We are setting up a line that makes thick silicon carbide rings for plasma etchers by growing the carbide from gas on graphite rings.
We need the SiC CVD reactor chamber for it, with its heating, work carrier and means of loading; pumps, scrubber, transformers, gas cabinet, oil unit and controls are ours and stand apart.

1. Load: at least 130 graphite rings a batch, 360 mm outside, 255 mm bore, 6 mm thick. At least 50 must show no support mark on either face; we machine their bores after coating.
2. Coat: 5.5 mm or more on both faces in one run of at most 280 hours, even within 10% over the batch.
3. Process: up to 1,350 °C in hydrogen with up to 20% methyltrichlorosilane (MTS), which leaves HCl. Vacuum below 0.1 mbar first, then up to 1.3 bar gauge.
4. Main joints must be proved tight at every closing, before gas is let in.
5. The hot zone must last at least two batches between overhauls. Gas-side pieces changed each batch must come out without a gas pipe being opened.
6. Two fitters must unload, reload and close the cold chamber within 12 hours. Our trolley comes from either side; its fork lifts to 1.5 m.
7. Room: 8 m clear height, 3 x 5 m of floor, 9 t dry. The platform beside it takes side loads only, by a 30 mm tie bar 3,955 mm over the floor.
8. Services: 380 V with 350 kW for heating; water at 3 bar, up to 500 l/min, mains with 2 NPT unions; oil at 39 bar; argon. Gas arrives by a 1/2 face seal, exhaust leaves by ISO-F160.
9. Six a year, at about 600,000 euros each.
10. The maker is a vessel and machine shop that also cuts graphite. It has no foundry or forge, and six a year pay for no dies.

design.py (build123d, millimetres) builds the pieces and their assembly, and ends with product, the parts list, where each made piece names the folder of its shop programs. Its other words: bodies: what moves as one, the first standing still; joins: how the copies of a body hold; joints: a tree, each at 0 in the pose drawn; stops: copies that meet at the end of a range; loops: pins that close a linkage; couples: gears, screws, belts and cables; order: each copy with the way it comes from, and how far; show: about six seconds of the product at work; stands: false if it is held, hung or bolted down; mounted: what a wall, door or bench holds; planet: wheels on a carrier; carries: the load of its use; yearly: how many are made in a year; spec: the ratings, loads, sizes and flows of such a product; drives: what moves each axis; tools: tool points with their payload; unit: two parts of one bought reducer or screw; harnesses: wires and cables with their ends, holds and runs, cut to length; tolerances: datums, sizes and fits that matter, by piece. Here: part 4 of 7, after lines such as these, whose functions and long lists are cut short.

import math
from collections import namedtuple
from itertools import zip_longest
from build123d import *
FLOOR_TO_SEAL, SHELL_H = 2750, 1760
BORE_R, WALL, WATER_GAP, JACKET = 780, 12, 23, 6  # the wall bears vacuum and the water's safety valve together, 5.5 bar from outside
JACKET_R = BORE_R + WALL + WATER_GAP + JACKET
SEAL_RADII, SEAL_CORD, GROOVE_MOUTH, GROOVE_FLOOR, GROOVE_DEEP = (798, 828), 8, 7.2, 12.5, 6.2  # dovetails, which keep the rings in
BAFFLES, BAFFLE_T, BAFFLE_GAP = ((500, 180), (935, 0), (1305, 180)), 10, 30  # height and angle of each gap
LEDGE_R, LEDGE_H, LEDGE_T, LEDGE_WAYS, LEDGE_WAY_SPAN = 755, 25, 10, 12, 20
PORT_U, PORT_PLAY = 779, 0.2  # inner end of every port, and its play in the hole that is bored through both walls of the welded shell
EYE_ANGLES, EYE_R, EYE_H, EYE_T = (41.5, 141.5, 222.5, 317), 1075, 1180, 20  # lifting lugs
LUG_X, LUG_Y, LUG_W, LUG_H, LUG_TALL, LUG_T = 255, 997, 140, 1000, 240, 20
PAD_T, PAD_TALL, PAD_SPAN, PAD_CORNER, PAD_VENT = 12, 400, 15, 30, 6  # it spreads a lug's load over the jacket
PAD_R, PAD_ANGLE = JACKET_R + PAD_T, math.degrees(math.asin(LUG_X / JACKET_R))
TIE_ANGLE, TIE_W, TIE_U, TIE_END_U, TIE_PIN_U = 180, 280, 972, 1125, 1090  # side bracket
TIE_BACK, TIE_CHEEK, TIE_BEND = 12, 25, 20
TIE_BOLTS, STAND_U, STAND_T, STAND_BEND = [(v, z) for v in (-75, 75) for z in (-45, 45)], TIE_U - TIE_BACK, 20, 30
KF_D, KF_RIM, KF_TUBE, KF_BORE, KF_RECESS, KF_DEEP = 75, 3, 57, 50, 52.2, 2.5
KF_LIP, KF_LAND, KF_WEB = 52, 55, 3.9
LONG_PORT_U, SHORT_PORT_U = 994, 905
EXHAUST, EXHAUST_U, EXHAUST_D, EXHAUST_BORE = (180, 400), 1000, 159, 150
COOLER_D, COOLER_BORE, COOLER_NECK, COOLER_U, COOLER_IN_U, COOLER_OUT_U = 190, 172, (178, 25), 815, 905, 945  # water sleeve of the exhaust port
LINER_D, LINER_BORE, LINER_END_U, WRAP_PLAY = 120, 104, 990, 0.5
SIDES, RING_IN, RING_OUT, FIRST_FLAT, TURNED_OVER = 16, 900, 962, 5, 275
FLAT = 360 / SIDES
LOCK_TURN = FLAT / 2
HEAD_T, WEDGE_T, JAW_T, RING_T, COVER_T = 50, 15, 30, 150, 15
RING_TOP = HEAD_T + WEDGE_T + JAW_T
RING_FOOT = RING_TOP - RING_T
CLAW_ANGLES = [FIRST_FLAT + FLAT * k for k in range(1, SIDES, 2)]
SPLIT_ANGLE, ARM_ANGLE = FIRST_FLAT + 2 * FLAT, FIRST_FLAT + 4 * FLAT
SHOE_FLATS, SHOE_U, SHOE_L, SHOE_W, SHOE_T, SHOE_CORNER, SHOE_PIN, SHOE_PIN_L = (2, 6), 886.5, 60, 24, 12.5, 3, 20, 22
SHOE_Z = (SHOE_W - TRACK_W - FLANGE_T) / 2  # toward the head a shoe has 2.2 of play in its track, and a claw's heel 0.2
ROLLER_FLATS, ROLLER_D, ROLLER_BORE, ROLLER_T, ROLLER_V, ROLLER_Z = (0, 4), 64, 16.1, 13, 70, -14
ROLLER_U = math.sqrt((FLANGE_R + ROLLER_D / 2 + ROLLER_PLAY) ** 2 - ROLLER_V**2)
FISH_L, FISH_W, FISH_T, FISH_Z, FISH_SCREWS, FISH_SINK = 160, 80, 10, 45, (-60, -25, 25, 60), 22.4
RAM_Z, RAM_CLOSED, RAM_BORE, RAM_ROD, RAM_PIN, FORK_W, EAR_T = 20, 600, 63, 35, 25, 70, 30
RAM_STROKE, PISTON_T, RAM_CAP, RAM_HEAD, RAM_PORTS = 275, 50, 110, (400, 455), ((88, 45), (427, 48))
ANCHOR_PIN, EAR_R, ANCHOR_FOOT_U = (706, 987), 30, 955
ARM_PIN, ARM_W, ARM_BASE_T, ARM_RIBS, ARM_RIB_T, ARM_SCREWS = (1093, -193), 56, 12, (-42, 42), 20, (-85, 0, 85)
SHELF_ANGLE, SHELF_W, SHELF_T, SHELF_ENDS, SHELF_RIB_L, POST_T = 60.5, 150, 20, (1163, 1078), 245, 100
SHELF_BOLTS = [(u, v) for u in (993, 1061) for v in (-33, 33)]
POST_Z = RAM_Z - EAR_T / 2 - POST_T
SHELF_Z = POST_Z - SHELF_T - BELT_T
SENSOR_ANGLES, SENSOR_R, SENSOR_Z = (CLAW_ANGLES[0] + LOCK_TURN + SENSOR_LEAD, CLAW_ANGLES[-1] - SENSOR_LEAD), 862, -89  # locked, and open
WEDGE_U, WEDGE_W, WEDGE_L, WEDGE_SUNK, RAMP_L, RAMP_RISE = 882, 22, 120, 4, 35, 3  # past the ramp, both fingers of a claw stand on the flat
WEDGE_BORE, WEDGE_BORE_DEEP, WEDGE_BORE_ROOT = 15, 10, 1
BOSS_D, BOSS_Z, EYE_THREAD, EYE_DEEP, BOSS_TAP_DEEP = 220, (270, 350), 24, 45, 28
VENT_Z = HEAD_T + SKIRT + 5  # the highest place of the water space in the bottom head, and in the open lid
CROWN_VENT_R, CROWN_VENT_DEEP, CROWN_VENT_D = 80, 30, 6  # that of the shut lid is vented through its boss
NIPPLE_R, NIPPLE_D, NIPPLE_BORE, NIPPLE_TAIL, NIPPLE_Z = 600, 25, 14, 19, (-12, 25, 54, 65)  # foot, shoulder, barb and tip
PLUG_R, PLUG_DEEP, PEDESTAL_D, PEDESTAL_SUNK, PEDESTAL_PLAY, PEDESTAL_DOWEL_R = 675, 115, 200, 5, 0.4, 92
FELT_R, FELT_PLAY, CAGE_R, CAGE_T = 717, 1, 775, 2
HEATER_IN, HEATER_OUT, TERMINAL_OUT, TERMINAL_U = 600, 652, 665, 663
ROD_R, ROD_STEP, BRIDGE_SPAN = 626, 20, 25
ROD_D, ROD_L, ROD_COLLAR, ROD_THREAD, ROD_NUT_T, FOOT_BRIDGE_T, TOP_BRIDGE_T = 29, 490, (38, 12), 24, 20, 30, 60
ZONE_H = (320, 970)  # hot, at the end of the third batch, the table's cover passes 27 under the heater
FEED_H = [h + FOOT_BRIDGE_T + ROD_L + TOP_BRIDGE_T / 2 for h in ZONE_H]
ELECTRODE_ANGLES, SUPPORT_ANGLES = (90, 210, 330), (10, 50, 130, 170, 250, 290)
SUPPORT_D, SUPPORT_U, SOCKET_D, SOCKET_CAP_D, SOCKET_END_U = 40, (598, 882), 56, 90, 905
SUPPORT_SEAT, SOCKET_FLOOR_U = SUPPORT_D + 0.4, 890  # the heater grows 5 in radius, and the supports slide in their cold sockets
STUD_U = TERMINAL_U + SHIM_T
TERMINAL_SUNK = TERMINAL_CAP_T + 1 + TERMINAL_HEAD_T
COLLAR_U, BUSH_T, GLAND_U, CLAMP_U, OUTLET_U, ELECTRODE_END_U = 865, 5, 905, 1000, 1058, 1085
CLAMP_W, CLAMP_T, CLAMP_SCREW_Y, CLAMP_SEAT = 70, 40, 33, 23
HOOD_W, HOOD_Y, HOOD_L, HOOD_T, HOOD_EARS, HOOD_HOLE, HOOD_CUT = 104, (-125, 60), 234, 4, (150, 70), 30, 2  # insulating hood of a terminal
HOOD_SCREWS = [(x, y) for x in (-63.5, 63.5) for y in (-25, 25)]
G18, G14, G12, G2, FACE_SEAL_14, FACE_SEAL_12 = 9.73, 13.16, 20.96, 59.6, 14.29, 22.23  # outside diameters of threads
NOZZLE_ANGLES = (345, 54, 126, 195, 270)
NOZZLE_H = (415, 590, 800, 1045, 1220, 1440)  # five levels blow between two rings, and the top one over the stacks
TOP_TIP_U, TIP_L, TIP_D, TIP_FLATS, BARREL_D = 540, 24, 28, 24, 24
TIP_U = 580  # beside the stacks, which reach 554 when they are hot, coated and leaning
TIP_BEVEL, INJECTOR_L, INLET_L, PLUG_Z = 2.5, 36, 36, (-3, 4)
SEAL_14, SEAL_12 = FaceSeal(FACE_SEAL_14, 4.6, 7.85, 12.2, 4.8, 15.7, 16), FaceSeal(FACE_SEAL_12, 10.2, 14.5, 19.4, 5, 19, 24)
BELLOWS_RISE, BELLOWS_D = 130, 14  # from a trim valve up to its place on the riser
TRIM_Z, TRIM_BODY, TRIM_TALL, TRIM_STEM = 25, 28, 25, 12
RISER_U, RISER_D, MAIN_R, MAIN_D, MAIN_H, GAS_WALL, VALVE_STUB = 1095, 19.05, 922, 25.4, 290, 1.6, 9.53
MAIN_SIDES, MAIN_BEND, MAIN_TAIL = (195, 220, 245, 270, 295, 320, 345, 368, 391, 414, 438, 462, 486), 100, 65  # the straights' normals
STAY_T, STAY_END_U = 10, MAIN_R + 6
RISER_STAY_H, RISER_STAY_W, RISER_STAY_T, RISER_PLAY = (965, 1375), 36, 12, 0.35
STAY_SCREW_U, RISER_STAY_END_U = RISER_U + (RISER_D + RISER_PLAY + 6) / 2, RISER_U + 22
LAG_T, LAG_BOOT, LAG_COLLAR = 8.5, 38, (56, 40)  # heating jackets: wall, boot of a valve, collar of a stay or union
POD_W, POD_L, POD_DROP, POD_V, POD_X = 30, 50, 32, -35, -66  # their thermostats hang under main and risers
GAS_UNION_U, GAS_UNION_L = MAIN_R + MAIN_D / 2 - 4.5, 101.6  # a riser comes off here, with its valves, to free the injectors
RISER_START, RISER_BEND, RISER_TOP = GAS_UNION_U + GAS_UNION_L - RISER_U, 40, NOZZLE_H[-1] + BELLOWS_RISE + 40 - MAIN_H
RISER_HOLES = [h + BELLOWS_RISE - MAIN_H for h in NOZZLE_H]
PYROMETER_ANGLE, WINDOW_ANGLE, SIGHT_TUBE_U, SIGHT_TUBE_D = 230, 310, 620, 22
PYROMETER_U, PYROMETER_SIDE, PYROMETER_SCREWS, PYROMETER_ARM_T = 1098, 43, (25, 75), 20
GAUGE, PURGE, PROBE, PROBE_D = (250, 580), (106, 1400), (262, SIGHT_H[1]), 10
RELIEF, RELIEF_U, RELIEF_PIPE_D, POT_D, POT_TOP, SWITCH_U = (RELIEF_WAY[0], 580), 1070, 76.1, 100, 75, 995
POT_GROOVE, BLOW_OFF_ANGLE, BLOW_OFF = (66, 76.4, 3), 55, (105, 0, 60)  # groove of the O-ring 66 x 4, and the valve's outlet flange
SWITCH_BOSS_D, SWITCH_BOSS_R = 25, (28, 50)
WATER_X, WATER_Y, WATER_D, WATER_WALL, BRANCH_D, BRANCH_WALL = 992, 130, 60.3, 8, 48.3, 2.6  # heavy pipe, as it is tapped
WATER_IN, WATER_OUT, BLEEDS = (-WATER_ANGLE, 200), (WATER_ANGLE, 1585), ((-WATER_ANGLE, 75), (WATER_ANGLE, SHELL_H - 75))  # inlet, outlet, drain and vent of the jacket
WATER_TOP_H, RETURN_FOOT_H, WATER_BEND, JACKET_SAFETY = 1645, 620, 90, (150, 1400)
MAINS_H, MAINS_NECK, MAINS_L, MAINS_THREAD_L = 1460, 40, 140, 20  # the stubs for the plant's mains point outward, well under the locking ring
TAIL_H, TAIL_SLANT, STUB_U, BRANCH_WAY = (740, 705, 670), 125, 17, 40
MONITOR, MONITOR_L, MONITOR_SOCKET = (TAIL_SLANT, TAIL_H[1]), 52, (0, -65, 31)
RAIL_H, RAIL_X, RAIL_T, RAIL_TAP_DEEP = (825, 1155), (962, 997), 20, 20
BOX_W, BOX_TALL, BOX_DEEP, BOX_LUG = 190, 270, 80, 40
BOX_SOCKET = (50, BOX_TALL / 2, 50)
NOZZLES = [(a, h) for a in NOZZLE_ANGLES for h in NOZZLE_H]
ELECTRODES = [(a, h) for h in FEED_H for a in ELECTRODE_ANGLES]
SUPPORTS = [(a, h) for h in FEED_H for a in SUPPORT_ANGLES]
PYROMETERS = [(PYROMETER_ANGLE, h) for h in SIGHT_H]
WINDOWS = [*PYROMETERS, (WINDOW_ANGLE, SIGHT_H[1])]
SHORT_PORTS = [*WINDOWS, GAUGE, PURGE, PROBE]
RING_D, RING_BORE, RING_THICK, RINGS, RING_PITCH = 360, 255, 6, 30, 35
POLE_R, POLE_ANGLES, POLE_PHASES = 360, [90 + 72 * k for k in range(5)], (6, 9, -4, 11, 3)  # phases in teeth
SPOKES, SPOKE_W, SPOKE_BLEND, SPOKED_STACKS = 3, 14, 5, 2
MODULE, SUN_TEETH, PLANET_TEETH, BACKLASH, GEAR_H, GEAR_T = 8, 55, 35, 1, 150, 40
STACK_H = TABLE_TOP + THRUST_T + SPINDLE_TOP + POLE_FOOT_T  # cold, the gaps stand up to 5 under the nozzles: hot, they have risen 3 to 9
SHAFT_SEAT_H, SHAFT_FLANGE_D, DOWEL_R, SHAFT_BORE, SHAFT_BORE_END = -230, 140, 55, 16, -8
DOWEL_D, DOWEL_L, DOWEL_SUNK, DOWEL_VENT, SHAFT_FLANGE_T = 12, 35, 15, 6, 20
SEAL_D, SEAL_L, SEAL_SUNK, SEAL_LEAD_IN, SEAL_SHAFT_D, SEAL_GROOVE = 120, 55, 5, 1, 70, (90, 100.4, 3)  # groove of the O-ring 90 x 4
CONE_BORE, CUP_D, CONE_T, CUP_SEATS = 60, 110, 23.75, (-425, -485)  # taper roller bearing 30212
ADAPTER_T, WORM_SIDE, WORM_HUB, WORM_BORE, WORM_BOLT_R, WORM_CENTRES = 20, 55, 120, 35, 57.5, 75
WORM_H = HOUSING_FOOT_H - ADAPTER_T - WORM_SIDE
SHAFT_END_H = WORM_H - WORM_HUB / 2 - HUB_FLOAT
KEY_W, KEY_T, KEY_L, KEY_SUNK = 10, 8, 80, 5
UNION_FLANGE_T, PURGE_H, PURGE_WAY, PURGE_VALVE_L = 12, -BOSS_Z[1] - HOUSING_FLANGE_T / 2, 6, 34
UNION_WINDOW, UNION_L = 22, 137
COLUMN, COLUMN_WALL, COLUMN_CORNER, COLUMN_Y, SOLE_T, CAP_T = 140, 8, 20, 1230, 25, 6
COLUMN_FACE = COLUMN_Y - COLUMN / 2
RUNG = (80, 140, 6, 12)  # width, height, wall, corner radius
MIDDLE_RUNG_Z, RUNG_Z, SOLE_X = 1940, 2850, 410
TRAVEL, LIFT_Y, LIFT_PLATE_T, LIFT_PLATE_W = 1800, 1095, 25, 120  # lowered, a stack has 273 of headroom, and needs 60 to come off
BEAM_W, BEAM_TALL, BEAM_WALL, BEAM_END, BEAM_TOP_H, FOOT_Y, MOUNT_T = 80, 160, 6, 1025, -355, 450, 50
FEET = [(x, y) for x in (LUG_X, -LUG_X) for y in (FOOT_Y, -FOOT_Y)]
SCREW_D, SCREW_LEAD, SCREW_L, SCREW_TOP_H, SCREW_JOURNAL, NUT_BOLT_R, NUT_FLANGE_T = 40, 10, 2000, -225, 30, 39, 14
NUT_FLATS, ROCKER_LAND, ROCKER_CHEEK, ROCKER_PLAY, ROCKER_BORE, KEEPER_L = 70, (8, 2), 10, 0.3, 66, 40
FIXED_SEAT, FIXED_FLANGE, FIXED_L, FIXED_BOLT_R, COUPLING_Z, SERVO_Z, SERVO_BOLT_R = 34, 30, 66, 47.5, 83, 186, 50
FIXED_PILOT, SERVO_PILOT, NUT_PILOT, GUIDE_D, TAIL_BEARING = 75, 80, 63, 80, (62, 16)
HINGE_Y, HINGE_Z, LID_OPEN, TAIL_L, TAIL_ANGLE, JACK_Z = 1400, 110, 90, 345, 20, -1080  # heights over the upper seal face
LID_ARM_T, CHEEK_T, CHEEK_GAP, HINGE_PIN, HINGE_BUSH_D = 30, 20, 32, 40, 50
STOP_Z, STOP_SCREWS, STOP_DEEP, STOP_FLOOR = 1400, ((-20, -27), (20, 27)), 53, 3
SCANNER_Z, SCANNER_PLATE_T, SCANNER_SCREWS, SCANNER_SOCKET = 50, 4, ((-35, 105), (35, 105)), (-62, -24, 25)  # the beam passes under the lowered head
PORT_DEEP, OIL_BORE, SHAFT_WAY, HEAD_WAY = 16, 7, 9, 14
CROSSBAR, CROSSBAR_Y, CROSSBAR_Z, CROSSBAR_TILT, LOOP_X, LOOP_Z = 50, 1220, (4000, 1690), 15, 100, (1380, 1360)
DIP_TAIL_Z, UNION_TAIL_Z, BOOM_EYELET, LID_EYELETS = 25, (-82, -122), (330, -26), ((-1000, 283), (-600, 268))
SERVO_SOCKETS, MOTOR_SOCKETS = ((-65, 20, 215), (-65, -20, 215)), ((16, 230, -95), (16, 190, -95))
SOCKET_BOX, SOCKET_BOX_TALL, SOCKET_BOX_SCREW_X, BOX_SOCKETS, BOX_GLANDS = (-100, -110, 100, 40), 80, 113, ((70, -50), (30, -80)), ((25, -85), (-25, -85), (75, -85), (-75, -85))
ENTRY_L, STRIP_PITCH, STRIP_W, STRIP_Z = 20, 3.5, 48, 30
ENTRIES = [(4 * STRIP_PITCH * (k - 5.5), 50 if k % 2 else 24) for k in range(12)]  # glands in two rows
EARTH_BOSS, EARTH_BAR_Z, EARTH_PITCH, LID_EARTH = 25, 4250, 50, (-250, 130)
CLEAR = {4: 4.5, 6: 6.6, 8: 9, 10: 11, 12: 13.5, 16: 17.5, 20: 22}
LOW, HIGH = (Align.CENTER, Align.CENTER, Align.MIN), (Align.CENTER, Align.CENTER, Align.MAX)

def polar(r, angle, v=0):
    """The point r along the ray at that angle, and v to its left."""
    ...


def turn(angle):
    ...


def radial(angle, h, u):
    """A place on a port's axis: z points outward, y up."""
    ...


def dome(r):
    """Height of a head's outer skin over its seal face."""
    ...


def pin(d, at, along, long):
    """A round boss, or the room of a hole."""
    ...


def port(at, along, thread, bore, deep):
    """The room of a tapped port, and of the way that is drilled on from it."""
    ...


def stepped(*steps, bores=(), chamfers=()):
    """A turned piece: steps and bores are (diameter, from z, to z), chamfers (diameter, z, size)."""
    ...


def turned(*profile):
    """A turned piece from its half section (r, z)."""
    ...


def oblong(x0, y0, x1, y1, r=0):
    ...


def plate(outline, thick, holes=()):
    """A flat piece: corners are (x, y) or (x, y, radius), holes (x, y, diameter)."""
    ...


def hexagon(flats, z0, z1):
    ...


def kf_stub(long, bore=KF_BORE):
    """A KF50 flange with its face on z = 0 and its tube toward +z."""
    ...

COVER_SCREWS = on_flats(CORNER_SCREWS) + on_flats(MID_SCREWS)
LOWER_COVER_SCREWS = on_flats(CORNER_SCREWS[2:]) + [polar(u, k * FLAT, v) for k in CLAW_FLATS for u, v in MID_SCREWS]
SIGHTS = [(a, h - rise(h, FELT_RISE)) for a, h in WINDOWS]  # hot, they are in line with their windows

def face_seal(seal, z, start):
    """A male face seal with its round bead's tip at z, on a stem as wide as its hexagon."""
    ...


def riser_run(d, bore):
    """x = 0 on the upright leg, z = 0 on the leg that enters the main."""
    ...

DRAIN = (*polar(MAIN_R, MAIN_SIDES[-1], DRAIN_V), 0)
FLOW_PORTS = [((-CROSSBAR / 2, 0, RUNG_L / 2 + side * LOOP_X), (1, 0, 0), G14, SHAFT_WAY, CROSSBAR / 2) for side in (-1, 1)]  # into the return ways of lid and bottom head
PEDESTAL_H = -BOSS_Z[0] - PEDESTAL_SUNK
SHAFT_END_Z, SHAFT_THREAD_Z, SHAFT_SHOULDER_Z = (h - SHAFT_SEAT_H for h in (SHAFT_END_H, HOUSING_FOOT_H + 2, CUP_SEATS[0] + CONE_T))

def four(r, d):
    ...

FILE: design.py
def make_riser_heating_jacket():
    """Moulded to a riser with its union and six valves; their knobs stay free. It is slit and shut by snaps; drawn shut"""
    d, leg, (collar, long) = RISER_D + 2 * LAG_T, BELLOWS_D + 2 * LAG_T, LAG_COLLAR
    x, union = LONG_PORT_U + INJECTOR_L + TRIM_Z - RISER_U, GAS_UNION_U - RISER_U
    valves, elbows, stays = [(x, 0, h - MAIN_H) for h in NOZZLE_H], [(x, 0, z) for z in RISER_HOLES], [(0, 0, h - MAIN_H) for h in RISER_STAY_H]
    with BuildPart() as jacket:
        add([riser_run(d, RISER_D), pin(d, (0, 0, RISER_TOP), (0, 0, 1), PLUG_Z[1] + LAG_T)])
        add([pin(d, (RISER_START, 0, 0), (-1, 0, 0), GAS_UNION_L - 14), pin(collar, (union + 18, 0, 0), (1, 0, 0), long + 14)])
        with Locations(*stays):
            Cylinder(collar / 2, long)
        with Locations(*valves):
            Box(LAG_BOOT, LAG_BOOT, LAG_BOOT)
            Cylinder(leg / 2, BELLOWS_RISE, align=LOW)
        with Locations(*[(x - leg / 2 - 1, 0, z) for z in RISER_HOLES]):
            Box(leg / 2 + 1 - x, leg + 2, leg, align=(Align.MIN, Align.CENTER, Align.CENTER))
        with Locations((POD_X, 0, -POD_DROP)):
            Box(POD_L, POD_W, POD_DROP - RISER_D / 2 - 1, align=LOW)
        # The room of what it is laid round
        add([pin(RISER_D, (0, 0, RISER_BEND), (0, 0, 1), RISER_TOP + PLUG_Z[1] - RISER_BEND), pin(RISER_D, (union, 0, 0), (1, 0, 0), GAS_UNION_L), pin(45, (union + 24, 0, 0), (1, 0, 0), long + 2)], mode=Mode.SUBTRACT)
        with Locations(*valves):
            Box(TRIM_BODY + 1, TRIM_BODY + 1, TRIM_TALL + 1, mode=Mode.SUBTRACT)
            Cylinder(BELLOWS_D / 2, BELLOWS_RISE, align=LOW, mode=Mode.SUBTRACT)
            Cylinder(TRIM_STEM / 2 + 0.5, LAG_BOOT, rotation=(90, 0, 0), mode=Mode.SUBTRACT)
            Cylinder(11.5, LAG_BOOT, rotation=(0, -90, 0), align=LOW, mode=Mode.SUBTRACT)
        with Locations(*elbows):
            Box(BELLOWS_D + 1, BELLOWS_D + 1, BELLOWS_D + 1, mode=Mode.SUBTRACT)
            Cylinder(VALVE_STUB / 2 + 0.5, -x, rotation=(0, 90, 0), align=LOW, mode=Mode.SUBTRACT)
        with Locations(*stays):
            Box(collar + 2, RISER_STAY_W + 1, RISER_STAY_T + 1, mode=Mode.SUBTRACT)
            with Locations((STAY_SCREW_U - RISER_U, 0, 0)):
                Cylinder(5.5, collar, rotation=(-90, 0, 0), align=LOW, mode=Mode.SUBTRACT)
    return jacket.part


def make_viewport():
    with BuildPart() as port:
        add([kf_stub(90, 40), stepped((80, 85, 141), (66, 74, 85), bores=[(40, 74, 141), (49, 125, 133)])])
        add([pin(8, (0, KF_TUBE / 2 - 2, 65), (0, 1, 0), 16), pin(16, (0, KF_TUBE / 2 + 8, 65), (0, 1, 0), 10)])  # the shutter's knob
    return port.part


def make_pyrometer():
    with BuildPart() as case:
        with BuildSketch():
            with Locations((PYROMETER_SIDE - 35, 0)):
                RectangleRounded(70, 70, 5)
        extrude(amount=152)
        add([stepped((30, -18, 0)), pin(16, (8, 0, 152), (0, 0, 1), 22)])  # lens and socket
        add([pin(6, (PYROMETER_SIDE, 0, s), (-1, 0, 0), 14) for s in PYROMETER_SCREWS], mode=Mode.SUBTRACT)
    return case.part


def make_pressure_gauge():
    with BuildPart() as gauge:
        add([kf_stub(14, 16), stepped((30, 14, 60), (52, 60, 122), (68, 122, 185), (16, 185, 195), bores=[(16, 14, 50)])])
    return gauge.part


def make_purge_adapter():
    with BuildPart() as adapter:
        add([kf_stub(10, SEAL_12.bore), face_seal(SEAL_12, 40, 10)])
    return adapter.part


def make_thermocouple():
    with BuildPart() as probe:
        add([kf_stub(10, PROBE_D), stepped((PROBE_D, HEATER_OUT + 40 - SHORT_PORT_U, 10), (26, 10, 40), (12, 40, 48))])
    return probe.part


def make_relief_valve():
    """Its collar seals on the pot's O-ring; the outlet is a KF50 flange."""
    reach, _, z = BLOW_OFF
    with BuildPart() as valve:
        add([stepped((G2, -22, 0), (86, 0, 5), (140, 25, 95)), hexagon(70, 5, 25)])
        with Locations(Plane(BLOW_OFF, z_dir=(-1, 0, 0))):
            add(kf_stub(reach / 2))
        add([pin(46, (0, 0, -22), (0, 0, 1), 50), pin(120, (0, 0, 33), (0, 0, 1), 54), pin(KF_BORE, (0, 0, z), (1, 0, 0), reach), pin(40, (0, 0, z), (0, 0, 1), 40)], mode=Mode.SUBTRACT)
    return valve.part


def make_pressure_switch():
    with BuildPart() as switch:
        add([stepped((G14, -12, 0), (32, 10, 50), (12, 50, 58)), hexagon(22, 0, 10)])
    return switch.part


def make_flow_switch():
    with BuildPart() as switch:
        add([stepped((7, -25, 0), (G14, -10, 0), (27, 10, 62), (12, 62, 72), chamfers=[(7, -25, 1.5), (27, 62, 2)]), hexagon(19, 0, 10)])
    return switch.part


MONITOR_PORTS = [((0, h - MONITOR[1], MONITOR_L), (0, 0, -1), G14, SHAFT_WAY, MONITOR_L - 20) for h in TAIL_H]


def make_flow_monitor():
    """Three ways, each with its own sensor, join in one outlet."""
    with BuildPart() as block:
        with Locations((0, 0, MONITOR_L)):
            Box(32, 110, MONITOR_L - 10, align=HIGH)
        add([stepped((G12, -10, 0)), hexagon(27, 0, 10), pin(12, MONITOR_SOCKET, (0, 1, 0), 12)])
        add([pin(12, (0, -45, 20), (0, 1, 0), 90), pin(HEAD_WAY, (0, 0, -10), (0, 0, 1), 30)], mode=Mode.SUBTRACT)
        for way in MONITOR_PORTS:
            add(port(*way), mode=Mode.SUBTRACT)
    return block.part


def safety_valve(thread, flats, bore):
    """Drawn shut; its spout points toward -y, and its knob lifts it, to let the air out."""
    spout, top = 10 + bore, 24 + 3 * bore
    with BuildPart() as valve:
        add([stepped((thread, -8, 0), (flats - 2, 0, top), (flats + 3, top - 8, top), chamfers=[(flats + 3, top, 1.5)]), hexagon(flats, 0, 8), pin(bore + 4, (0, 0, spout), (0, -1, 0), flats - 2)])
        add([pin(bore, (0, 0, -8), (0, 0, 1), 18), pin(bore, (0, 0, spout), (0, -1, 0), flats)], mode=Mode.SUBTRACT)
    return valve.part


def make_bleed_valve():
    """Drawn shut; its spout points toward +x."""
    with BuildPart() as valve:
        add([stepped((G14, -8, 0), (14, 0, 26), (6, 26, 32), (20, 32, 42), chamfers=[(20, 42, 1.5)]), hexagon(17, 0, 8), pin(7, (0, 0, 18), (1, 0, 0), 14)])
        add([pin(5, (0, 0, -8), (0, 0, 1), 20), pin(4, (0, 0, 18), (1, 0, 0), 14)], mode=Mode.SUBTRACT)
    return valve.part


def make_purge_valve():
    with BuildPart() as valve:
        add([stepped((G14, -11, 0), (16, 0, PURGE_VALVE_L), (8, 0, PURGE_VALVE_L + 18)), hexagon(17, 0, 12)])
        Hole(2)
    return valve.part


def make_dip_tube():
    """Its hose tail points toward -y."""
    with BuildPart() as fitting:
        add([stepped((10, -315, 0), (G12, -12, 0), (18, 0, 40)), hexagon(24, 0, 10), pin(13, (0, 0, DIP_TAIL_Z), (0, -1, 0), 32)])
        add([pin(8, (0, 0, 32), (0, 0, -1), 350), pin(7, (0, 0, DIP_TAIL_Z), (0, -1, 0), 32)], mode=Mode.SUBTRACT)
    return fitting.part


def make_hose_tail():
    with BuildPart() as fitting:
        add([stepped((G14, -6, 0), (13, 0, 28)), hexagon(17, 0, 6)])
        Hole(4.5)
    return fitting.part


def make_vent_plug():
    with BuildPart() as plug:
        add(stepped((G14, -6, 0), (18, 0, 5)))
        add(hexagon(6, 0, 5), mode=Mode.SUBTRACT)
    return plug.part


def cable_gland(flats):
    with BuildPart() as gland:
        add([hexagon(flats, 0, 4), hexagon(flats, 8, 16), stepped((flats - 2, 0, ENTRY_L), chamfers=[(flats - 2, ENTRY_L, 2)])])
    return gland.part


def multipole_socket(long):
    """Heavy-duty housing with its insert, for the plant's plug: size 6B is 60 long, 24B 120."""
    with BuildPart() as socket:
        add([plate(oblong(-long / 2 - 10, -21.5, long / 2 + 10, 21.5, 4), 4), plate(oblong(-long / 2, -21, long / 2, 21, 4), 29)])
        with Locations((0, 0, 20)):
            Box(long - 10, 34, 9, align=LOW, mode=Mode.SUBTRACT)
    return socket.part


def make_terminal_box():
    with BuildPart() as box:
        add(plate(oblong(-BOX_W / 2, -BOX_TALL / 2, BOX_W / 2, BOX_TALL / 2, 5), BOX_DEEP))
        add(plate(oblong(-40, -BOX_TALL / 2 - BOX_LUG, 40, BOX_TALL / 2 + BOX_LUG, 5), 2, [(0, h - sum(RAIL_H) / 2, CLEAR[6]) for h in RAIL_H]))  # wall lugs
        with Locations((0, 0, 2)):
            Box(BOX_W - 4, BOX_TALL - 4, BOX_DEEP, align=LOW, mode=Mode.SUBTRACT)
            Box(BOX_W - 10, 35, 7.5, align=LOW)  # top-hat rail, with four terminals for each cable
            with GridLocations(STRIP_PITCH, 0, 4 * len(ENTRIES), 1):
                Box(STRIP_PITCH - 0.4, STRIP_W, 45, align=LOW)
        with Locations(*[Pos(x, -BOX_TALL / 2, z) * Rot(90, 0, 0) for x, z in ENTRIES]):
            add(cable_gland(14))
        with Locations(Pos(BOX_SOCKET) * Rot(-90, 0, 0)):
            add(multipole_socket(60))
        add([pin(6, (x, 3 - BOX_TALL / 2, z), (0, -1, 0), 2 * ENTRY_L) for x, z in ENTRIES], mode=Mode.SUBTRACT)
    return box.part


def make_terminal_box_lid():
    with BuildPart() as lid:
        add(plate(oblong(-BOX_W / 2, -BOX_TALL / 2, BOX_W / 2, BOX_TALL / 2, 5), 2))
        with GridLocations(BOX_W - 24, BOX_TALL - 24, 2, 2):  # captive screws
            Cylinder(5, 5, align=LOW)
    return lid.part


def make_socket_box():
    """It stands on a rung and overhangs it toward -y, where its glands point down."""
    lug = SOCKET_BOX_SCREW_X
    with BuildPart() as box:
        add([plate(oblong(*SOCKET_BOX, 6), SOCKET_BOX_TALL), plate(oblong(-lug - 12, -25, lug + 12, 25, 5), 2, [(x, 0, CLEAR[6]) for x in (-lug, lug)])])
        add([pin(d, (x, y, SOCKET_BOX_TALL), (0, 0, 1), 10) for d, (x, y) in zip((17, 12), BOX_SOCKETS)])
        with Locations(*[Pos(x, y, 0) * Rot(180, 0, 0) for x, y in BOX_GLANDS]):
            add(cable_gland(18))
        with Locations(Pos(0, SOCKET_BOX[3], SOCKET_BOX_TALL / 2) * Rot(-90, 0, 0)):
            add(multipole_socket(120))
    return box.part


def make_earth_stud():
    """A weld boss with its stud M10; the lug lies under the toothed washer and the nut."""
    with BuildPart() as stud:
        add([stepped((20, 0, EARTH_BOSS), (10, 0, EARTH_BOSS + 14), (18, EARTH_BOSS + 2, EARTH_BOSS + 3)), hexagon(16, EARTH_BOSS + 3, EARTH_BOSS + 11)])
    return stud.part


def make_earth_bar():
    with BuildPart() as bar:
        Box(30, 3 * EARTH_PITCH, 8, align=LOW)
        with GridLocations(0, EARTH_PITCH, 1, 3):
            add(make_earth_stud())
    return bar.part


STOP_ENTRY = Pos(-34, 0, 26) * Rot(0, -90, 0)


def make_stop_box():
    with BuildPart() as box:
        add(plate(oblong(-34, -34, 34, 34, 5), STOP_DEEP, [(-x, y, CLEAR[4]) for x, y in STOP_SCREWS]))
        add([pin(9, (-x, y, STOP_FLOOR), (0, 0, 1), STOP_DEEP) for x, y in STOP_SCREWS], mode=Mode.SUBTRACT)
        with Locations(STOP_ENTRY):
            add(cable_gland(18))
    return box.part


def make_stop_button():
    with BuildPart() as button:
        add(stepped((29.5, 0, 11), (18, 11, 20), (40, 20, 39)))
        fillet(button.edges().group_by(Axis.Z)[-1], 9)
    return button.part


def make_area_scanner():
    """Its mounting plate lies on y = 0; the beam sweeps level, through the cone."""
    with BuildPart() as scanner:
        add(plate([(-50, -105, 45), (50, -105, 45), (50, 0), (-50, 0)], 50))
        Box(100, SCANNER_PLATE_T, 120, align=(Align.CENTER, Align.MAX, Align.MIN))
        with Locations((0, -58, 50)):
            add(turned((0, 0), (33, 0), (43, 26), (43, 32), (0, 32)))
        add(pin(12, SCANNER_SOCKET, (1, 0, 0), 15))
        add([pin(CLEAR[6], (x, 0, z), (0, -1, 0), SCANNER_PLATE_T) for x, z in SCANNER_SCREWS], mode=Mode.SUBTRACT)
    return scanner.part


ROTARY_SEAL_H = SEAL_SUNK - BOSS_Z[1] - SEAL_L


def make_rotary_seal():
    """Argon enters by the groove round it, and keeps the process gas from the magnetic fluid below."""
    z = PURGE_H - ROTARY_SEAL_H
    with BuildPart() as seal:
        add(stepped((SEAL_D, 0, z - PURGE_WAY / 2), (SEAL_D - 4, 0, SEAL_L), (SEAL_D, z + PURGE_WAY / 2, SEAL_L), bores=[(SEAL_SHAFT_D + 0.1, 0, SEAL_L), (SEAL_SHAFT_D + 4, z - PURGE_WAY / 2, SEAL_L)]))
        add(pin(4, (0, -SEAL_D / 2, z), (0, 1, 0), SEAL_D), mode=Mode.SUBTRACT)
    return seal.part


def make_bearing_cup():
    return turned((CUP_D / 2, 0), (CUP_D / 2, 19), (50.5, 19), (45.4, 0))


def make_bearing_cone():
    return turned((CONE_BORE / 2, 1.75), (45.85, 1.75), (50.48, 19), (42, CONE_T), (CONE_BORE / 2, CONE_T))  # with its rollers


def make_shaft_key():
    with BuildPart() as key:
        with BuildSketch():
            SlotOverall(KEY_L, KEY_W, rotation=90)
        extrude(amount=KEY_T)
    return key.part


def make_table_motor():
    """Worm gearbox 075 about its upright output, with a motor of frame 80 toward +y."""
    with BuildPart() as unit:
        with Locations((-86, 0, 0)):
            Box(205, 172, 90, align=(Align.MIN, Align.CENTER, Align.CENTER))
        fillet(unit.edges().filter_by(Axis.Z), 15)
        add(stepped((140, -WORM_SIDE, WORM_SIDE), (94.95, -WORM_SIDE - 3, WORM_SIDE + 3)))
        add([pin(d, (WORM_CENTRES, y0, 0), (0, 1, 0), y1 - y0) for d, y0, y1 in ((70, 80, 105), (120, 102, 125), (137, 125, 290), (156, 288, 350))])
        with BuildSketch(Plane.XZ.offset(-150)):  # fins
            with Locations((WORM_CENTRES, 0)):
                with PolarLocations(70, 24):
                    Rectangle(15, 3)
        extrude(amount=-138)
        with Locations((WORM_CENTRES, 210, -60)):
            Box(98, 98, 64, align=HIGH)  # terminal box
        add([pin(d, at, (1, 0, 0), 12) for d, at in zip((17, 12), MOTOR_SOCKETS)])
        add(pin(56.1, (0, 0, -WORM_HUB / 2), (0, 0, 1), WORM_HUB), mode=Mode.SUBTRACT)
        add([pin(d, (x, y, side * WORM_SIDE), (0, 0, -side), 14) for x, y, d in four(WORM_BOLT_R, 8) for side in (-1, 1)], mode=Mode.SUBTRACT)
    return unit.part


def make_table_motor_output():
    with BuildPart() as hub:
        add(stepped((56, -WORM_HUB / 2, WORM_HUB / 2), bores=[(WORM_BORE, -WORM_HUB / 2, WORM_HUB / 2)]))
        Box(WORM_BORE / 2 + 3.3, KEY_W, WORM_HUB, align=(Align.MIN, Align.CENTER, Align.CENTER), mode=Mode.SUBTRACT)
    return hub.part

def make_union_housing():
    """Its body hangs on two posts, between which a spanner reaches the rotor."""
    body, (outlet, inlet) = -UNION_FLANGE_T - UNION_WINDOW, UNION_TAIL_Z
    with BuildPart() as housing:
        add(stepped((135, -UNION_FLANGE_T, 0), bores=[(95, -4, 0), (60, -7, 0), (40, body, 0)]))
        add([pin(d, (x, y, body), (0, 0, 1), UNION_WINDOW) for x, y, d in four(41, 13)[1::2]])
        add(stepped((96, body - 8, body), (60, -UNION_L, body), bores=[(30.1, inlet, body), *[(40, z - 8, z + 8) for z in UNION_TAIL_Z]]))
        add([pin(d, (x, y, 0), (0, 0, -1), UNION_FLANGE_T) for x, y, d in four(WORM_BOLT_R, CLEAR[8])[::2]], mode=Mode.SUBTRACT)
        add([pin(13, (0, -25, inlet), (0, -1, 0), 30), pin(NIPPLE_TAIL, (25, 0, outlet), (1, 0, 0), 40)])  # hose tails
        add([pin(SHAFT_WAY, (0, -10, inlet), (0, -1, 0), 45), pin(NIPPLE_BORE, (10, 0, outlet), (1, 0, 0), 55)], mode=Mode.SUBTRACT)
    return housing.part


def make_union_rotor():
    """Water goes up the siphon tube, comes back round it, and leaves by the cross hole. An O-ring in its collar seals on the shaft's end; one solid"""
    reach, z = SHAFT_BORE_END - SHAFT_END_Z - 12, WORM_H - WORM_SIDE + UNION_TAIL_Z[0] - SHAFT_END_H
    foot = -90 - UNION_WINDOW
    with BuildPart() as rotor:
        add([stepped((30, foot, 0), (38, -7, 0), (G12, 0, 12)), hexagon(32, -25, -7)])
        add([stepped((15, z - 6, 12)), pin(SHAFT_WAY, (0, -15, z), (0, 1, 0), 30)], mode=Mode.SUBTRACT)
        add(stepped((10, foot, reach)))
        Hole(4)
    return rotor.part


def keyed_end(z0, z1, key):
    """A shaft end of 22 with its key of 6 (DIN 6885) between two heights."""
    with BuildPart() as end:
        add(stepped((22, z0, z1)))
        with Locations((0, 0, key[0])):
            Box(13.5, 6, key[1] - key[0], align=(Align.MIN, Align.CENTER, Align.MIN))
    return end.part


def make_ball_screw():
    """z = 0 at the shoulder under the fixed bearing; it hangs in tension."""
    with BuildPart() as screw:
        add(stepped((SCREW_D, -SCREW_L, 0), (SCREW_JOURNAL, -SCREW_L - 21, COUPLING_Z)))
        add(keyed_end(0, COUPLING_Z + 35, (COUPLING_Z + 3, COUPLING_Z + 31)))
    return screw.part


def make_ball_nut():
    with BuildPart() as nut:
        add(stepped((93, -NUT_FLANGE_T, 0), (NUT_PILOT, -NUT_FLANGE_T - 30, 69)))  # the safety nut follows under the flange
        Hole(SCREW_D / 2 + 0.2)
        Box(93, NUT_FLATS, 200, mode=Mode.INTERSECT)
        add([pin(d, (44, 0, -NUT_FLANGE_T / 2), (1, 0, 0), long) for d, long in ((9, 7), (6, 15))])  # grease nipple
        with PolarLocations(NUT_BOLT_R, 4, 45):
            Cylinder(CLEAR[8] / 2, NUT_FLANGE_T, align=HIGH, mode=Mode.SUBTRACT)
    return nut.part


def make_fixed_support():
    with BuildPart() as housing:
        add(stepped((FIXED_PILOT - 0.02, 2, FIXED_SEAT), (117, FIXED_SEAT, FIXED_SEAT + FIXED_FLANGE), bores=[(45.1, 0, FIXED_L), (56.1, 14.95, 51.05)]))
        Box(93, 93, 200, mode=Mode.INTERSECT)
        with PolarLocations(FIXED_BOLT_R, 4, 45):
            Hole(CLEAR[10] / 2)
    return housing.part


def make_fixed_support_inner():
    return stepped((45, 0, FIXED_L), (56, 15, 51), bores=[(SCREW_JOURNAL, 0, FIXED_L)])


def make_coupling():
    with BuildPart() as coupling:
        add(stepped((65, 0, 35), (58, 35, 55), (65, 55, 90)))
        add([keyed_end(*hub, hub) for hub in ((0, 35.2), (54.8, 90))], mode=Mode.SUBTRACT)
    return coupling.part


def make_lift_servo():
    """Gearbox 90 and brake motor 80; the output flange lies on z = 0, the shaft points down."""
    with BuildPart() as unit:
        for side, z0, z1 in ((90, 0, 8), (90, 106, 127), (80, 127, 254), (76, 254, 277)):
            with Locations((0, 0, z0)):
                Box(side, side, z1 - z0, align=LOW)
        chamfer(unit.edges().filter_by(Axis.Z), 4.5)
        add(stepped((SERVO_PILOT - 0.02, -10, 0), (86, 0, 110)))
        for d, (x, y, z) in zip((17, 12), SERVO_SOCKETS):  # angled sockets
            add(pin(d, (x, y, z), (0, 0, 1), 14))
            with Locations((x - 11, y, z + 12)):
                Box(40, 22, 22, align=(Align.MIN, Align.CENTER, Align.MIN))
        with PolarLocations(SERVO_BOLT_R, 4, 45):
            Cylinder(CLEAR[6] / 2, 8, align=LOW, mode=Mode.SUBTRACT)
        add(pin(22.1, (0, 0, -10), (0, 0, 1), 37), mode=Mode.SUBTRACT)
    return unit.part


def make_head_mount():
    return stepped((75, 0, MOUNT_T), (12, 0, MOUNT_T + 20), bores=[(12, 0, 16)])


# ---------------------------------------------------------------- Places
VESSEL = Pos(0, 0, FLOOR_TO_SEAL)
OVER, UPRIGHT, ACROSS = Rot(180, 0, 0), Rot(90, 0, 0), Location(Plane.YZ)  # z down; z toward -y; z toward +x
UPPER, LOWER = VESSEL * Pos(0, 0, SHELL_H), VESSEL * turn(TURNED_OVER) * OVER
HALVES = [lock * turn(a) for lock in (UPPER, LOWER) for a in (0, 180)]
HINGE = UPPER * Pos(0, HINGE_Y, HINGE_Z)
SWUNG = HINGE * Rot(-LID_OPEN, 0, 0)
LID = SWUNG * Pos(0, -HINGE_Y, -HINGE_Z)
HEADS = [LID, VESSEL * OVER]
HEAD_LUGS = [head * turn(a + LOCK_TURN) * Pos(WEDGE_U, 0, HEAD_T) for head in (LID, LOWER) for a in CLAW_ANGLES]
CORNERS = [turn(a) * Pos(x, 0, 0) for a in (0, 180) for x in (LUG_X, -LUG_X)]  # the rear pair, then the front pair
LUGS = [VESSEL * corner * Pos(0, LUG_Y, LUG_H + LUG_TALL / 2) * UPRIGHT for corner in CORNERS]
SOLES = [turn(a) * Pos(0, COLUMN_Y, 0) for a in (0, 180)]
LIFTS = [VESSEL * corner * Pos(0, LIFT_Y, 0) for corner in CORNERS]
SCREWS, BARS = LIFTS[::2], LIFTS[1::2]
DRIVES = [place * Pos(0, 0, SCREW_TOP_H) for place in SCREWS]
POLES = [VESSEL * turn(a) * Pos(POLE_R, 0, 0) * turn(n * 360 / PLANET_TEETH) for a, n in zip(POLE_ANGLES, POLE_PHASES)]
SPOKED_POLES, PLAIN_POLES = POLES[:SPOKED_STACKS], POLES[SPOKED_STACKS:]
LAYERS = [Pos(0, 0, STACK_H + k * RING_PITCH) for k in range(RINGS)]
ZONES = [VESSEL * Pos(0, 0, h) for h in ZONE_H]
RODS = [zone * turn(a) * Pos(ROD_R, 0, FOOT_BRIDGE_T) for zone in ZONES for a in range(0, 360, ROD_STEP)]
TIE = VESSEL * turn(TIE_ANGLE) * Pos(0, 0, LUG_H)
POT = VESSEL * turn(RELIEF[0]) * Pos(RELIEF_U, 0, RELIEF[1])
VALVE = POT * Pos(0, 0, POT_TOP) * turn(BLOW_OFF_ANGLE - RELIEF[0])
BOX = VESSEL * radial(0, sum(RAIL_H) / 2, RAIL_X[1])
STOP = CORNERS[3] * radial(90, STOP_Z, COLUMN_Y + COLUMN / 2)
BEARINGS = [VESSEL * Pos(0, 0, CUP_SEATS[0]), VESSEL * Pos(0, 0, CUP_SEATS[1]) * OVER]


def up(z):
    return Pos(0, 0, z)


def each(frames, *places):
    return [frame * place for frame in frames for place in places]


def ports(places, u):
    return [VESSEL * radial(a, h, u) for a, h in places]


def circle(r, n, start, z):
    return [turn(start + 360 * k / n) * Pos(r, 0, z) for k in range(n)]


def strut(base, end, axis):
    """The places of a cylinder's barrel and of its rod, between two pins."""
    return [Location(Plane(at, x_dir=Vector(end) - Vector(base), z_dir=axis)) for at in (base, end)]


RAM_BASE, RAM_END = strut((*ANCHOR_PIN, RAM_Z), (*polar(ARM_PIN[0], ARM_ANGLE, ARM_PIN[1]), RAM_Z), (0, 0, 1))
JACKS = [strut((UPPER * Pos(x, HINGE_Y, JACK_Z)).position, (SWUNG * Pos(x, *polar(TAIL_L, TAIL_ANGLE))).position, (1, 0, 0)) for x in (LUG_X, -LUG_X)]
KNUCKLES = [HINGE * Pos(x, 0, 0) * ACROSS for x in (LUG_X, -LUG_X)]
HINGE_PINS = [*KNUCKLES, *JACKS[0], *JACKS[1]]
KF_JOINTS = ports(NOZZLES, LONG_PORT_U + KF_WEB / 2) + ports(SHORT_PORTS, SHORT_PORT_U + KF_WEB / 2)
CLAMPS_TURNED = (345, 54)  # at these stations the wing nuts lie on the other side
RISER_STAYS = [VESSEL * turn(a) * up(h) for a in NOZZLE_ANGLES for h in RISER_STAY_H]
RISERS = [VESSEL * turn(a) * Pos(RISER_U, 0, MAIN_H) for a in NOZZLE_ANGLES]
WATER = [VESSEL * Pos(WATER_X, side * WATER_Y, 0) for side in (-1, 1)]
TOP_BRIDGE_Z = FOOT_BRIDGE_T + ROD_L
FEEDS = [place * turn(180 * (h == FEED_H[1])) for place, (a, h) in zip(ports(ELECTRODES, 0), ELECTRODES)]  # a pair's outlets face each other
SOCKET_BOXES = each(SOLES, up(MIDDLE_RUNG_Z + RUNG[1] / 2))
CROSSBARS = [corner * Pos(COLUMN / 2, CROSSBAR_Y, z) * ACROSS * turn(-CROSSBAR_TILT) for corner, z in zip(CORNERS[1::2], CROSSBAR_Z)]
SCANNERS = each(CORNERS[::2], Pos(0, COLUMN_FACE, SCANNER_Z))
SWITCH_PORT = ports([RELIEF], SWITCH_U)[0] * ACROSS * OVER

AT = {
    # Vessel
    "Main flange": [UPPER, LOWER],
    "Inner wall": [VESSEL],
    "Jacket": [VESSEL],
    "Water baffle": [VESSEL * up(h) * turn(a) for h, a in BAFFLES],
    "Ledge": [VESSEL * up(LEDGE_H)],
    "Long port": each(ports(NOZZLES, LONG_PORT_U), OVER),
    "Short port": each(ports(SHORT_PORTS, SHORT_PORT_U), OVER),
    "Electrode port": ports(ELECTRODES, GLAND_U),
    "Support socket": ports(SUPPORTS, SOCKET_FLOOR_U),
    "Exhaust port": ports([EXHAUST], PORT_U),
    "Exhaust sleeve": ports([EXHAUST], COOLER_U),
    "Exhaust flange": each(ports([EXHAUST], EXHAUST_U), OVER),
    "Relief pipe": ports([RELIEF], PORT_U),
    "Relief pot": [POT],
    "Switch boss": [SWITCH_PORT],
    "Lifting lug": [VESSEL * turn(a) * Pos(JACKET_R, EYE_T / 2, EYE_H) * UPRIGHT for a in EYE_ANGLES],
    "Lug pad": [VESSEL * turn(a + side * PAD_ANGLE - PAD_SPAN / 2) * up(LUG_H + (LUG_TALL - PAD_TALL) / 2) for a in (90, 270) for side in (-1, 1)],
    "Right lug": LUGS[::2],
    "Left lug": LUGS[1::2],
    "Tie stand": [TIE * radial(0, LUG_TALL / 2, STAND_U) * OVER],
    "Tie back": [TIE * radial(0, LUG_TALL / 2, STAND_U)],
    "Tie cheek": [TIE * Pos(STAND_U, v, 0) * UPRIGHT for v in (TIE_W / 2, TIE_CHEEK - TIE_W / 2)],
    "Tie screw": [TIE * radial(0, LUG_TALL / 2, TIE_U) * Pos(v, z, 0) for v, z in TIE_BOLTS],
    "Anchor belt": each(HALVES, turn(SHELF_ANGLE) * up(SHELF_Z)),
    "Shelf rib": each(HALVES, turn(SHELF_ANGLE) * Pos(JACKET_R, SHELF_T / 2, SHELF_Z) * UPRIGHT),
    "Pyrometer arm": [VESSEL * turn(a) * Pos(0, PYROMETER_SIDE + PYROMETER_ARM_T, h) * UPRIGHT for a, h in PYROMETERS],
    "Inner seal": each([UPPER, LOWER], up(SEAL_CORD / 2 - GROOVE_DEEP)),
    "Outer seal": each([UPPER, LOWER], up(SEAL_CORD / 2 - GROOVE_DEEP)),
    # Locks
    "Ring half": each(HALVES, turn(SPLIT_ANGLE)),
    "Ring cover": each(HALVES[:2], turn(FIRST_FLAT) * up(RING_TOP)),
    "Lower ring cover": each(HALVES[2:], turn(FIRST_FLAT) * up(RING_TOP)),
    "Cover screw": each(HALVES[:2], *[turn(FIRST_FLAT) * Pos(x, y, RING_TOP + COVER_T) for x, y in COVER_SCREWS]),
    "Lower cover screw": each(HALVES[2:], *[turn(FIRST_FLAT) * Pos(x, y, RING_TOP + COVER_T) for x, y in LOWER_COVER_SCREWS]),
    "Claw": each(HALVES, *[turn(a) * Pos(RING_IN, 0, 0) for a in CLAW_ANGLES[1:5]]),
    "Slide shoe": each(HALVES, *[radial(SPLIT_ANGLE + k * FLAT, SHOE_Z, SHOE_U) for k in SHOE_FLATS]),
    "Guide roller": each(HALVES, *[turn(SPLIT_ANGLE + k * FLAT) * Pos(ROLLER_U, ROLLER_V, ROLLER_Z) for k in ROLLER_FLATS]),
    "Roller pin": each(HALVES, *[turn(SPLIT_ANGLE + k * FLAT) * Pos(ROLLER_U, ROLLER_V, RING_FOOT) for k in ROLLER_FLATS]),
    "Fishplate": each(HALVES, radial(SPLIT_ANGLE, FISH_Z, RING_OUT)),
    "Fishplate screw": each(HALVES, *[radial(SPLIT_ANGLE, FISH_Z, RING_OUT + FISH_T) * Pos(v, 0, 0) for v in FISH_SCREWS]),
    "Arm base": each(HALVES, radial(ARM_ANGLE, RAM_Z, RING_OUT)),
    "Arm rib": each(HALVES, *[turn(ARM_ANGLE) * Pos(RING_OUT + ARM_BASE_T, v + ARM_RIB_T / 2, RAM_Z) * UPRIGHT for v in ARM_RIBS]),
    "Arm bar": each(HALVES, turn(ARM_ANGLE) * Pos(*ARM_PIN, RAM_Z - EAR_T / 2)),
    "Arm screw": each(HALVES, *[radial(ARM_ANGLE, RAM_Z, RING_OUT + ARM_BASE_T) * Pos(v, 0, 0) for v in ARM_SCREWS]),
    "Anchor foot": each(HALVES, Pos(*ANCHOR_PIN, POST_Z - SHELF_T)),
    "Anchor post": each(HALVES, Pos(*ANCHOR_PIN, POST_Z)),
    "Anchor ear": each(HALVES, Pos(*ANCHOR_PIN, POST_Z + POST_T)),
    "Anchor screw": each(HALVES, *[turn(SHELF_ANGLE) * Pos(u, v, SHELF_Z) * OVER for u, v in SHELF_BOLTS]),
    "Lock cylinder cap": each(HALVES, RAM_BASE),
    "Lock cylinder barrel": each(HALVES, RAM_BASE),
    "Lock cylinder rod": each(HALVES, RAM_END),
    "Lock pin": each(HALVES, RAM_BASE * up(FORK_W / 2), RAM_END * up(FORK_W / 2)),
    "Lock circlip": each(HALVES, RAM_BASE * OVER * up(FORK_W / 2 + 0.15), RAM_END * OVER * up(FORK_W / 2 + 0.15)),
    "Oil throttle": each(HALVES, RAM_BASE * Pos(RAM_PORTS[0][0], -RAM_PORTS[0][1], 0) * UPRIGHT),
    "Oil elbow": each(HALVES, RAM_BASE * Pos(RAM_PORTS[1][0], -RAM_PORTS[1][1], 0) * UPRIGHT),
    "Lock sensor": each([UPPER, LOWER], *[turn(a) * Pos(SENSOR_R, 0, SENSOR_Z) for a in SENSOR_ANGLES]),
    # Lid and bottom head
    "Head flange": each([LID, LOWER], turn(CLAW_ANGLES[0] + LOCK_TURN)),
    "Wedge": HEAD_LUGS,
    "Wedge screw": each(HEAD_LUGS, up(WEDGE_T - WEDGE_BORE_DEEP)),
    "Inner dish": HEADS,
    "Outer dish": HEADS,
    "Water nipple": each(HEADS, *circle(NIPPLE_R, 2, 0, dome(NIPPLE_R))),
    "Lid boss": [LID * up(BOSS_Z[1])],
    "Drive boss": [VESSEL * up(-BOSS_Z[1])],
    "Pedestal dowel": [VESSEL * turn(POLE_ANGLES[0]) * Pos(PEDESTAL_DOWEL_R, 0, PEDESTAL_H - DOWEL_SUNK)],
    "Roof felt": [LID * OVER],
    "Felt pin": [LID * OVER * up(PLUG_DEEP)],
    "Floor felt": [VESSEL],
    "Head foot": [VESSEL * Pos(x, y, BEAM_TOP_H + MOUNT_T) * turn(math.degrees(math.atan2(y, x))) for x, y in FEET],
    "Lid arm": [SWUNG * Pos(x - LID_ARM_T / 2, 0, 0) * ACROSS for x in (LUG_X, -LUG_X)],
    # Hot zone
    "Cage": [VESSEL],
    "Side felt": [VESSEL],
    "Foot bridge": each(ZONES, *[turn(a) for a in range(30, 360, 2 * ROD_STEP)]),
    "Heater rod": RODS,
    "Top bridge": each(ZONES, *[turn(a) * up(TOP_BRIDGE_Z) for a in SUPPORT_ANGLES]),
    "Terminal bridge": each(ZONES, *[turn(a) * up(TOP_BRIDGE_Z) for a in ELECTRODE_ANGLES]),
    "Heater nut": each(RODS, up(ROD_L + TOP_BRIDGE_T)),
    "Heater support": ports(SUPPORTS, SUPPORT_U[0]),
    "Terminal bolt": each(ports(ELECTRODES, HEATER_IN + TERMINAL_SUNK), OVER),
    "Terminal cap": ports(ELECTRODES, HEATER_IN),
    "Terminal shim": ports(ELECTRODES, TERMINAL_U),
    "Electrode stud": ports(ELECTRODES, STUD_U),
    "Electrode": each(FEEDS, up(COLLAR_U)),
    "Electrode bush": each(ports(ELECTRODES, 0), up(COLLAR_U + BUSH_T) * OVER, up(GLAND_U)),
    "Electrode seal": ports(ELECTRODES, (COLLAR_U + BUSH_T + GLAND_U) / 2),
    "Electrode nut": ports(ELECTRODES, GLAND_U + BUSH_T),
    "Cable clamp": ports(ELECTRODES, CLAMP_U),
    "Clamp screw": each(ports(ELECTRODES, CLAMP_U), Pos(CLAMP_SEAT, CLAMP_SCREW_Y, CLAMP_T / 2) * ACROSS),
    "Dip tube": ports(ELECTRODES, ELECTRODE_END_U),
    "Terminal hood": ports(ELECTRODES[3:], GLAND_U),
    "Right hood half": ports(ELECTRODES[:3], GLAND_U),
    "Left hood half": ports(ELECTRODES[:3], GLAND_U),
    "Hood screw": each(ports(ELECTRODES, GLAND_U + HOOD_T), *[Pos(x, y, 0) for x, y in HOOD_SCREWS]),
    "Sight tube": ports(SIGHTS[:len(PYROMETERS)], SIGHT_TUBE_U),
    "Exhaust liner": each(ports([EXHAUST], FELT_R), Pos(0, -WRAP_PLAY, 0)),
    "Exhaust felt": each(ports([EXHAUST], PORT_U), Pos(0, -WRAP_PLAY / 2, 0)),
    # Gas
    "Injector": ports(NOZZLES, LONG_PORT_U),
    "Injector seal": KF_JOINTS[:len(NOZZLES)],
    "Nozzle": ports([(a, h) for a, h in NOZZLES if h < NOZZLE_H[-1]], TIP_U),
    "Top nozzle": ports([(a, NOZZLE_H[-1]) for a in NOZZLE_ANGLES], TOP_TIP_U),
    "KF clamp": [joint * turn(180 * (a in CLAMPS_TURNED)) for joint, (a, h) in zip(KF_JOINTS, NOZZLES + SHORT_PORTS)],
    "Trim valve": ports(NOZZLES, LONG_PORT_U + INJECTOR_L),
    "Gas riser": RISERS,
    "Gas union": ports([(a, MAIN_H) for a in NOZZLE_ANGLES], GAS_UNION_U),
    "Riser plug": each(RISERS, up(RISER_TOP)),
    "Gas main": [VESSEL * up(MAIN_H)],
    "Pipe stay": [VESSEL * turn(a) * Pos(0, STAY_T / 2, MAIN_H) * UPRIGHT for a in NOZZLE_ANGLES],
    "Riser stay": each(RISER_STAYS, up(-RISER_STAY_T / 2)),
    "Stay screw": each(RISER_STAYS, Pos(STAY_SCREW_U, RISER_STAY_W / 2, 0) * UPRIGHT * OVER),
    "Drain valve": [VESSEL * up(MAIN_H) * Pos(DRAIN) * turn(MAIN_SIDES[-1] + 90) * OVER],
    "Main heating jacket": [VESSEL * up(MAIN_H)],
    "Riser heating jacket": RISERS,
    "Main plug": [VESSEL * turn(MAIN_SIDES[-1]) * Pos(MAIN_R, MAIN_TAIL, MAIN_H) * UPRIGHT * OVER],
    "Gas inlet": [VESSEL * turn(MAIN_SIDES[0]) * Pos(MAIN_R, -MAIN_TAIL, MAIN_H) * UPRIGHT],
    # Instruments
    "Centring ring": KF_JOINTS[len(NOZZLES):],
    "Viewport": ports(WINDOWS, SHORT_PORT_U + KF_WEB),
    "Viewport window": ports(WINDOWS, SHORT_PORT_U + KF_WEB),
    "Pyrometer": ports(PYROMETERS, PYROMETER_U),
    "Pyrometer screw": each(ports(PYROMETERS, PYROMETER_U), *[Pos(PYROMETER_SIDE + PYROMETER_ARM_T, 0, s) * ACROSS for s in PYROMETER_SCREWS]),
    "Pressure gauge": ports([GAUGE], SHORT_PORT_U + KF_WEB),
    "Purge adapter": ports([PURGE], SHORT_PORT_U + KF_WEB),
    "Thermocouple": ports([PROBE], SHORT_PORT_U + KF_WEB),
    "Relief valve": [VALVE],
    "Relief bonnet": [VALVE],
    "Relief seal": [VALVE * up(-POT_GROOVE[2] / 2)],
    "Pressure switch": [SWITCH_PORT * up(SWITCH_BOSS_R[1])],
    # Water, oil and electrics
    "Water branch": ports([WATER_OUT], JACKET_R - JACKET - 2),
    "Supply riser": [WATER[0]],
    "Return riser": [WATER[1]],
    "Water cap": [WATER[1] * up(RETURN_FOOT_H) * OVER, *each(WATER, up(WATER_TOP_H))],
    "Mains stub": each(WATER, radial(0, MAINS_H, 0)),
    "Flow switch": [WATER[1] * radial(*WATER_OUT, WATER_D / 2)] + [bar * Pos(way[0]) * ACROSS * OVER for bar, way in zip(CROSSBARS, FLOW_PORTS)],
    "Flow monitor": [WATER[1] * radial(*MONITOR, WATER_D / 2)],
    "Bleed valve": ports(BLEEDS, JACKET_R),
    "Jacket safety valve": [WATER[1] * radial(*JACKET_SAFETY, WATER_D / 2)],
    "Head safety valve": each(HEADS, radial(-90, VENT_Z, JACKET_R) * turn(90)) + [LID * Pos(0, -CROWN_VENT_R, BOSS_Z[1]) * turn(180)],
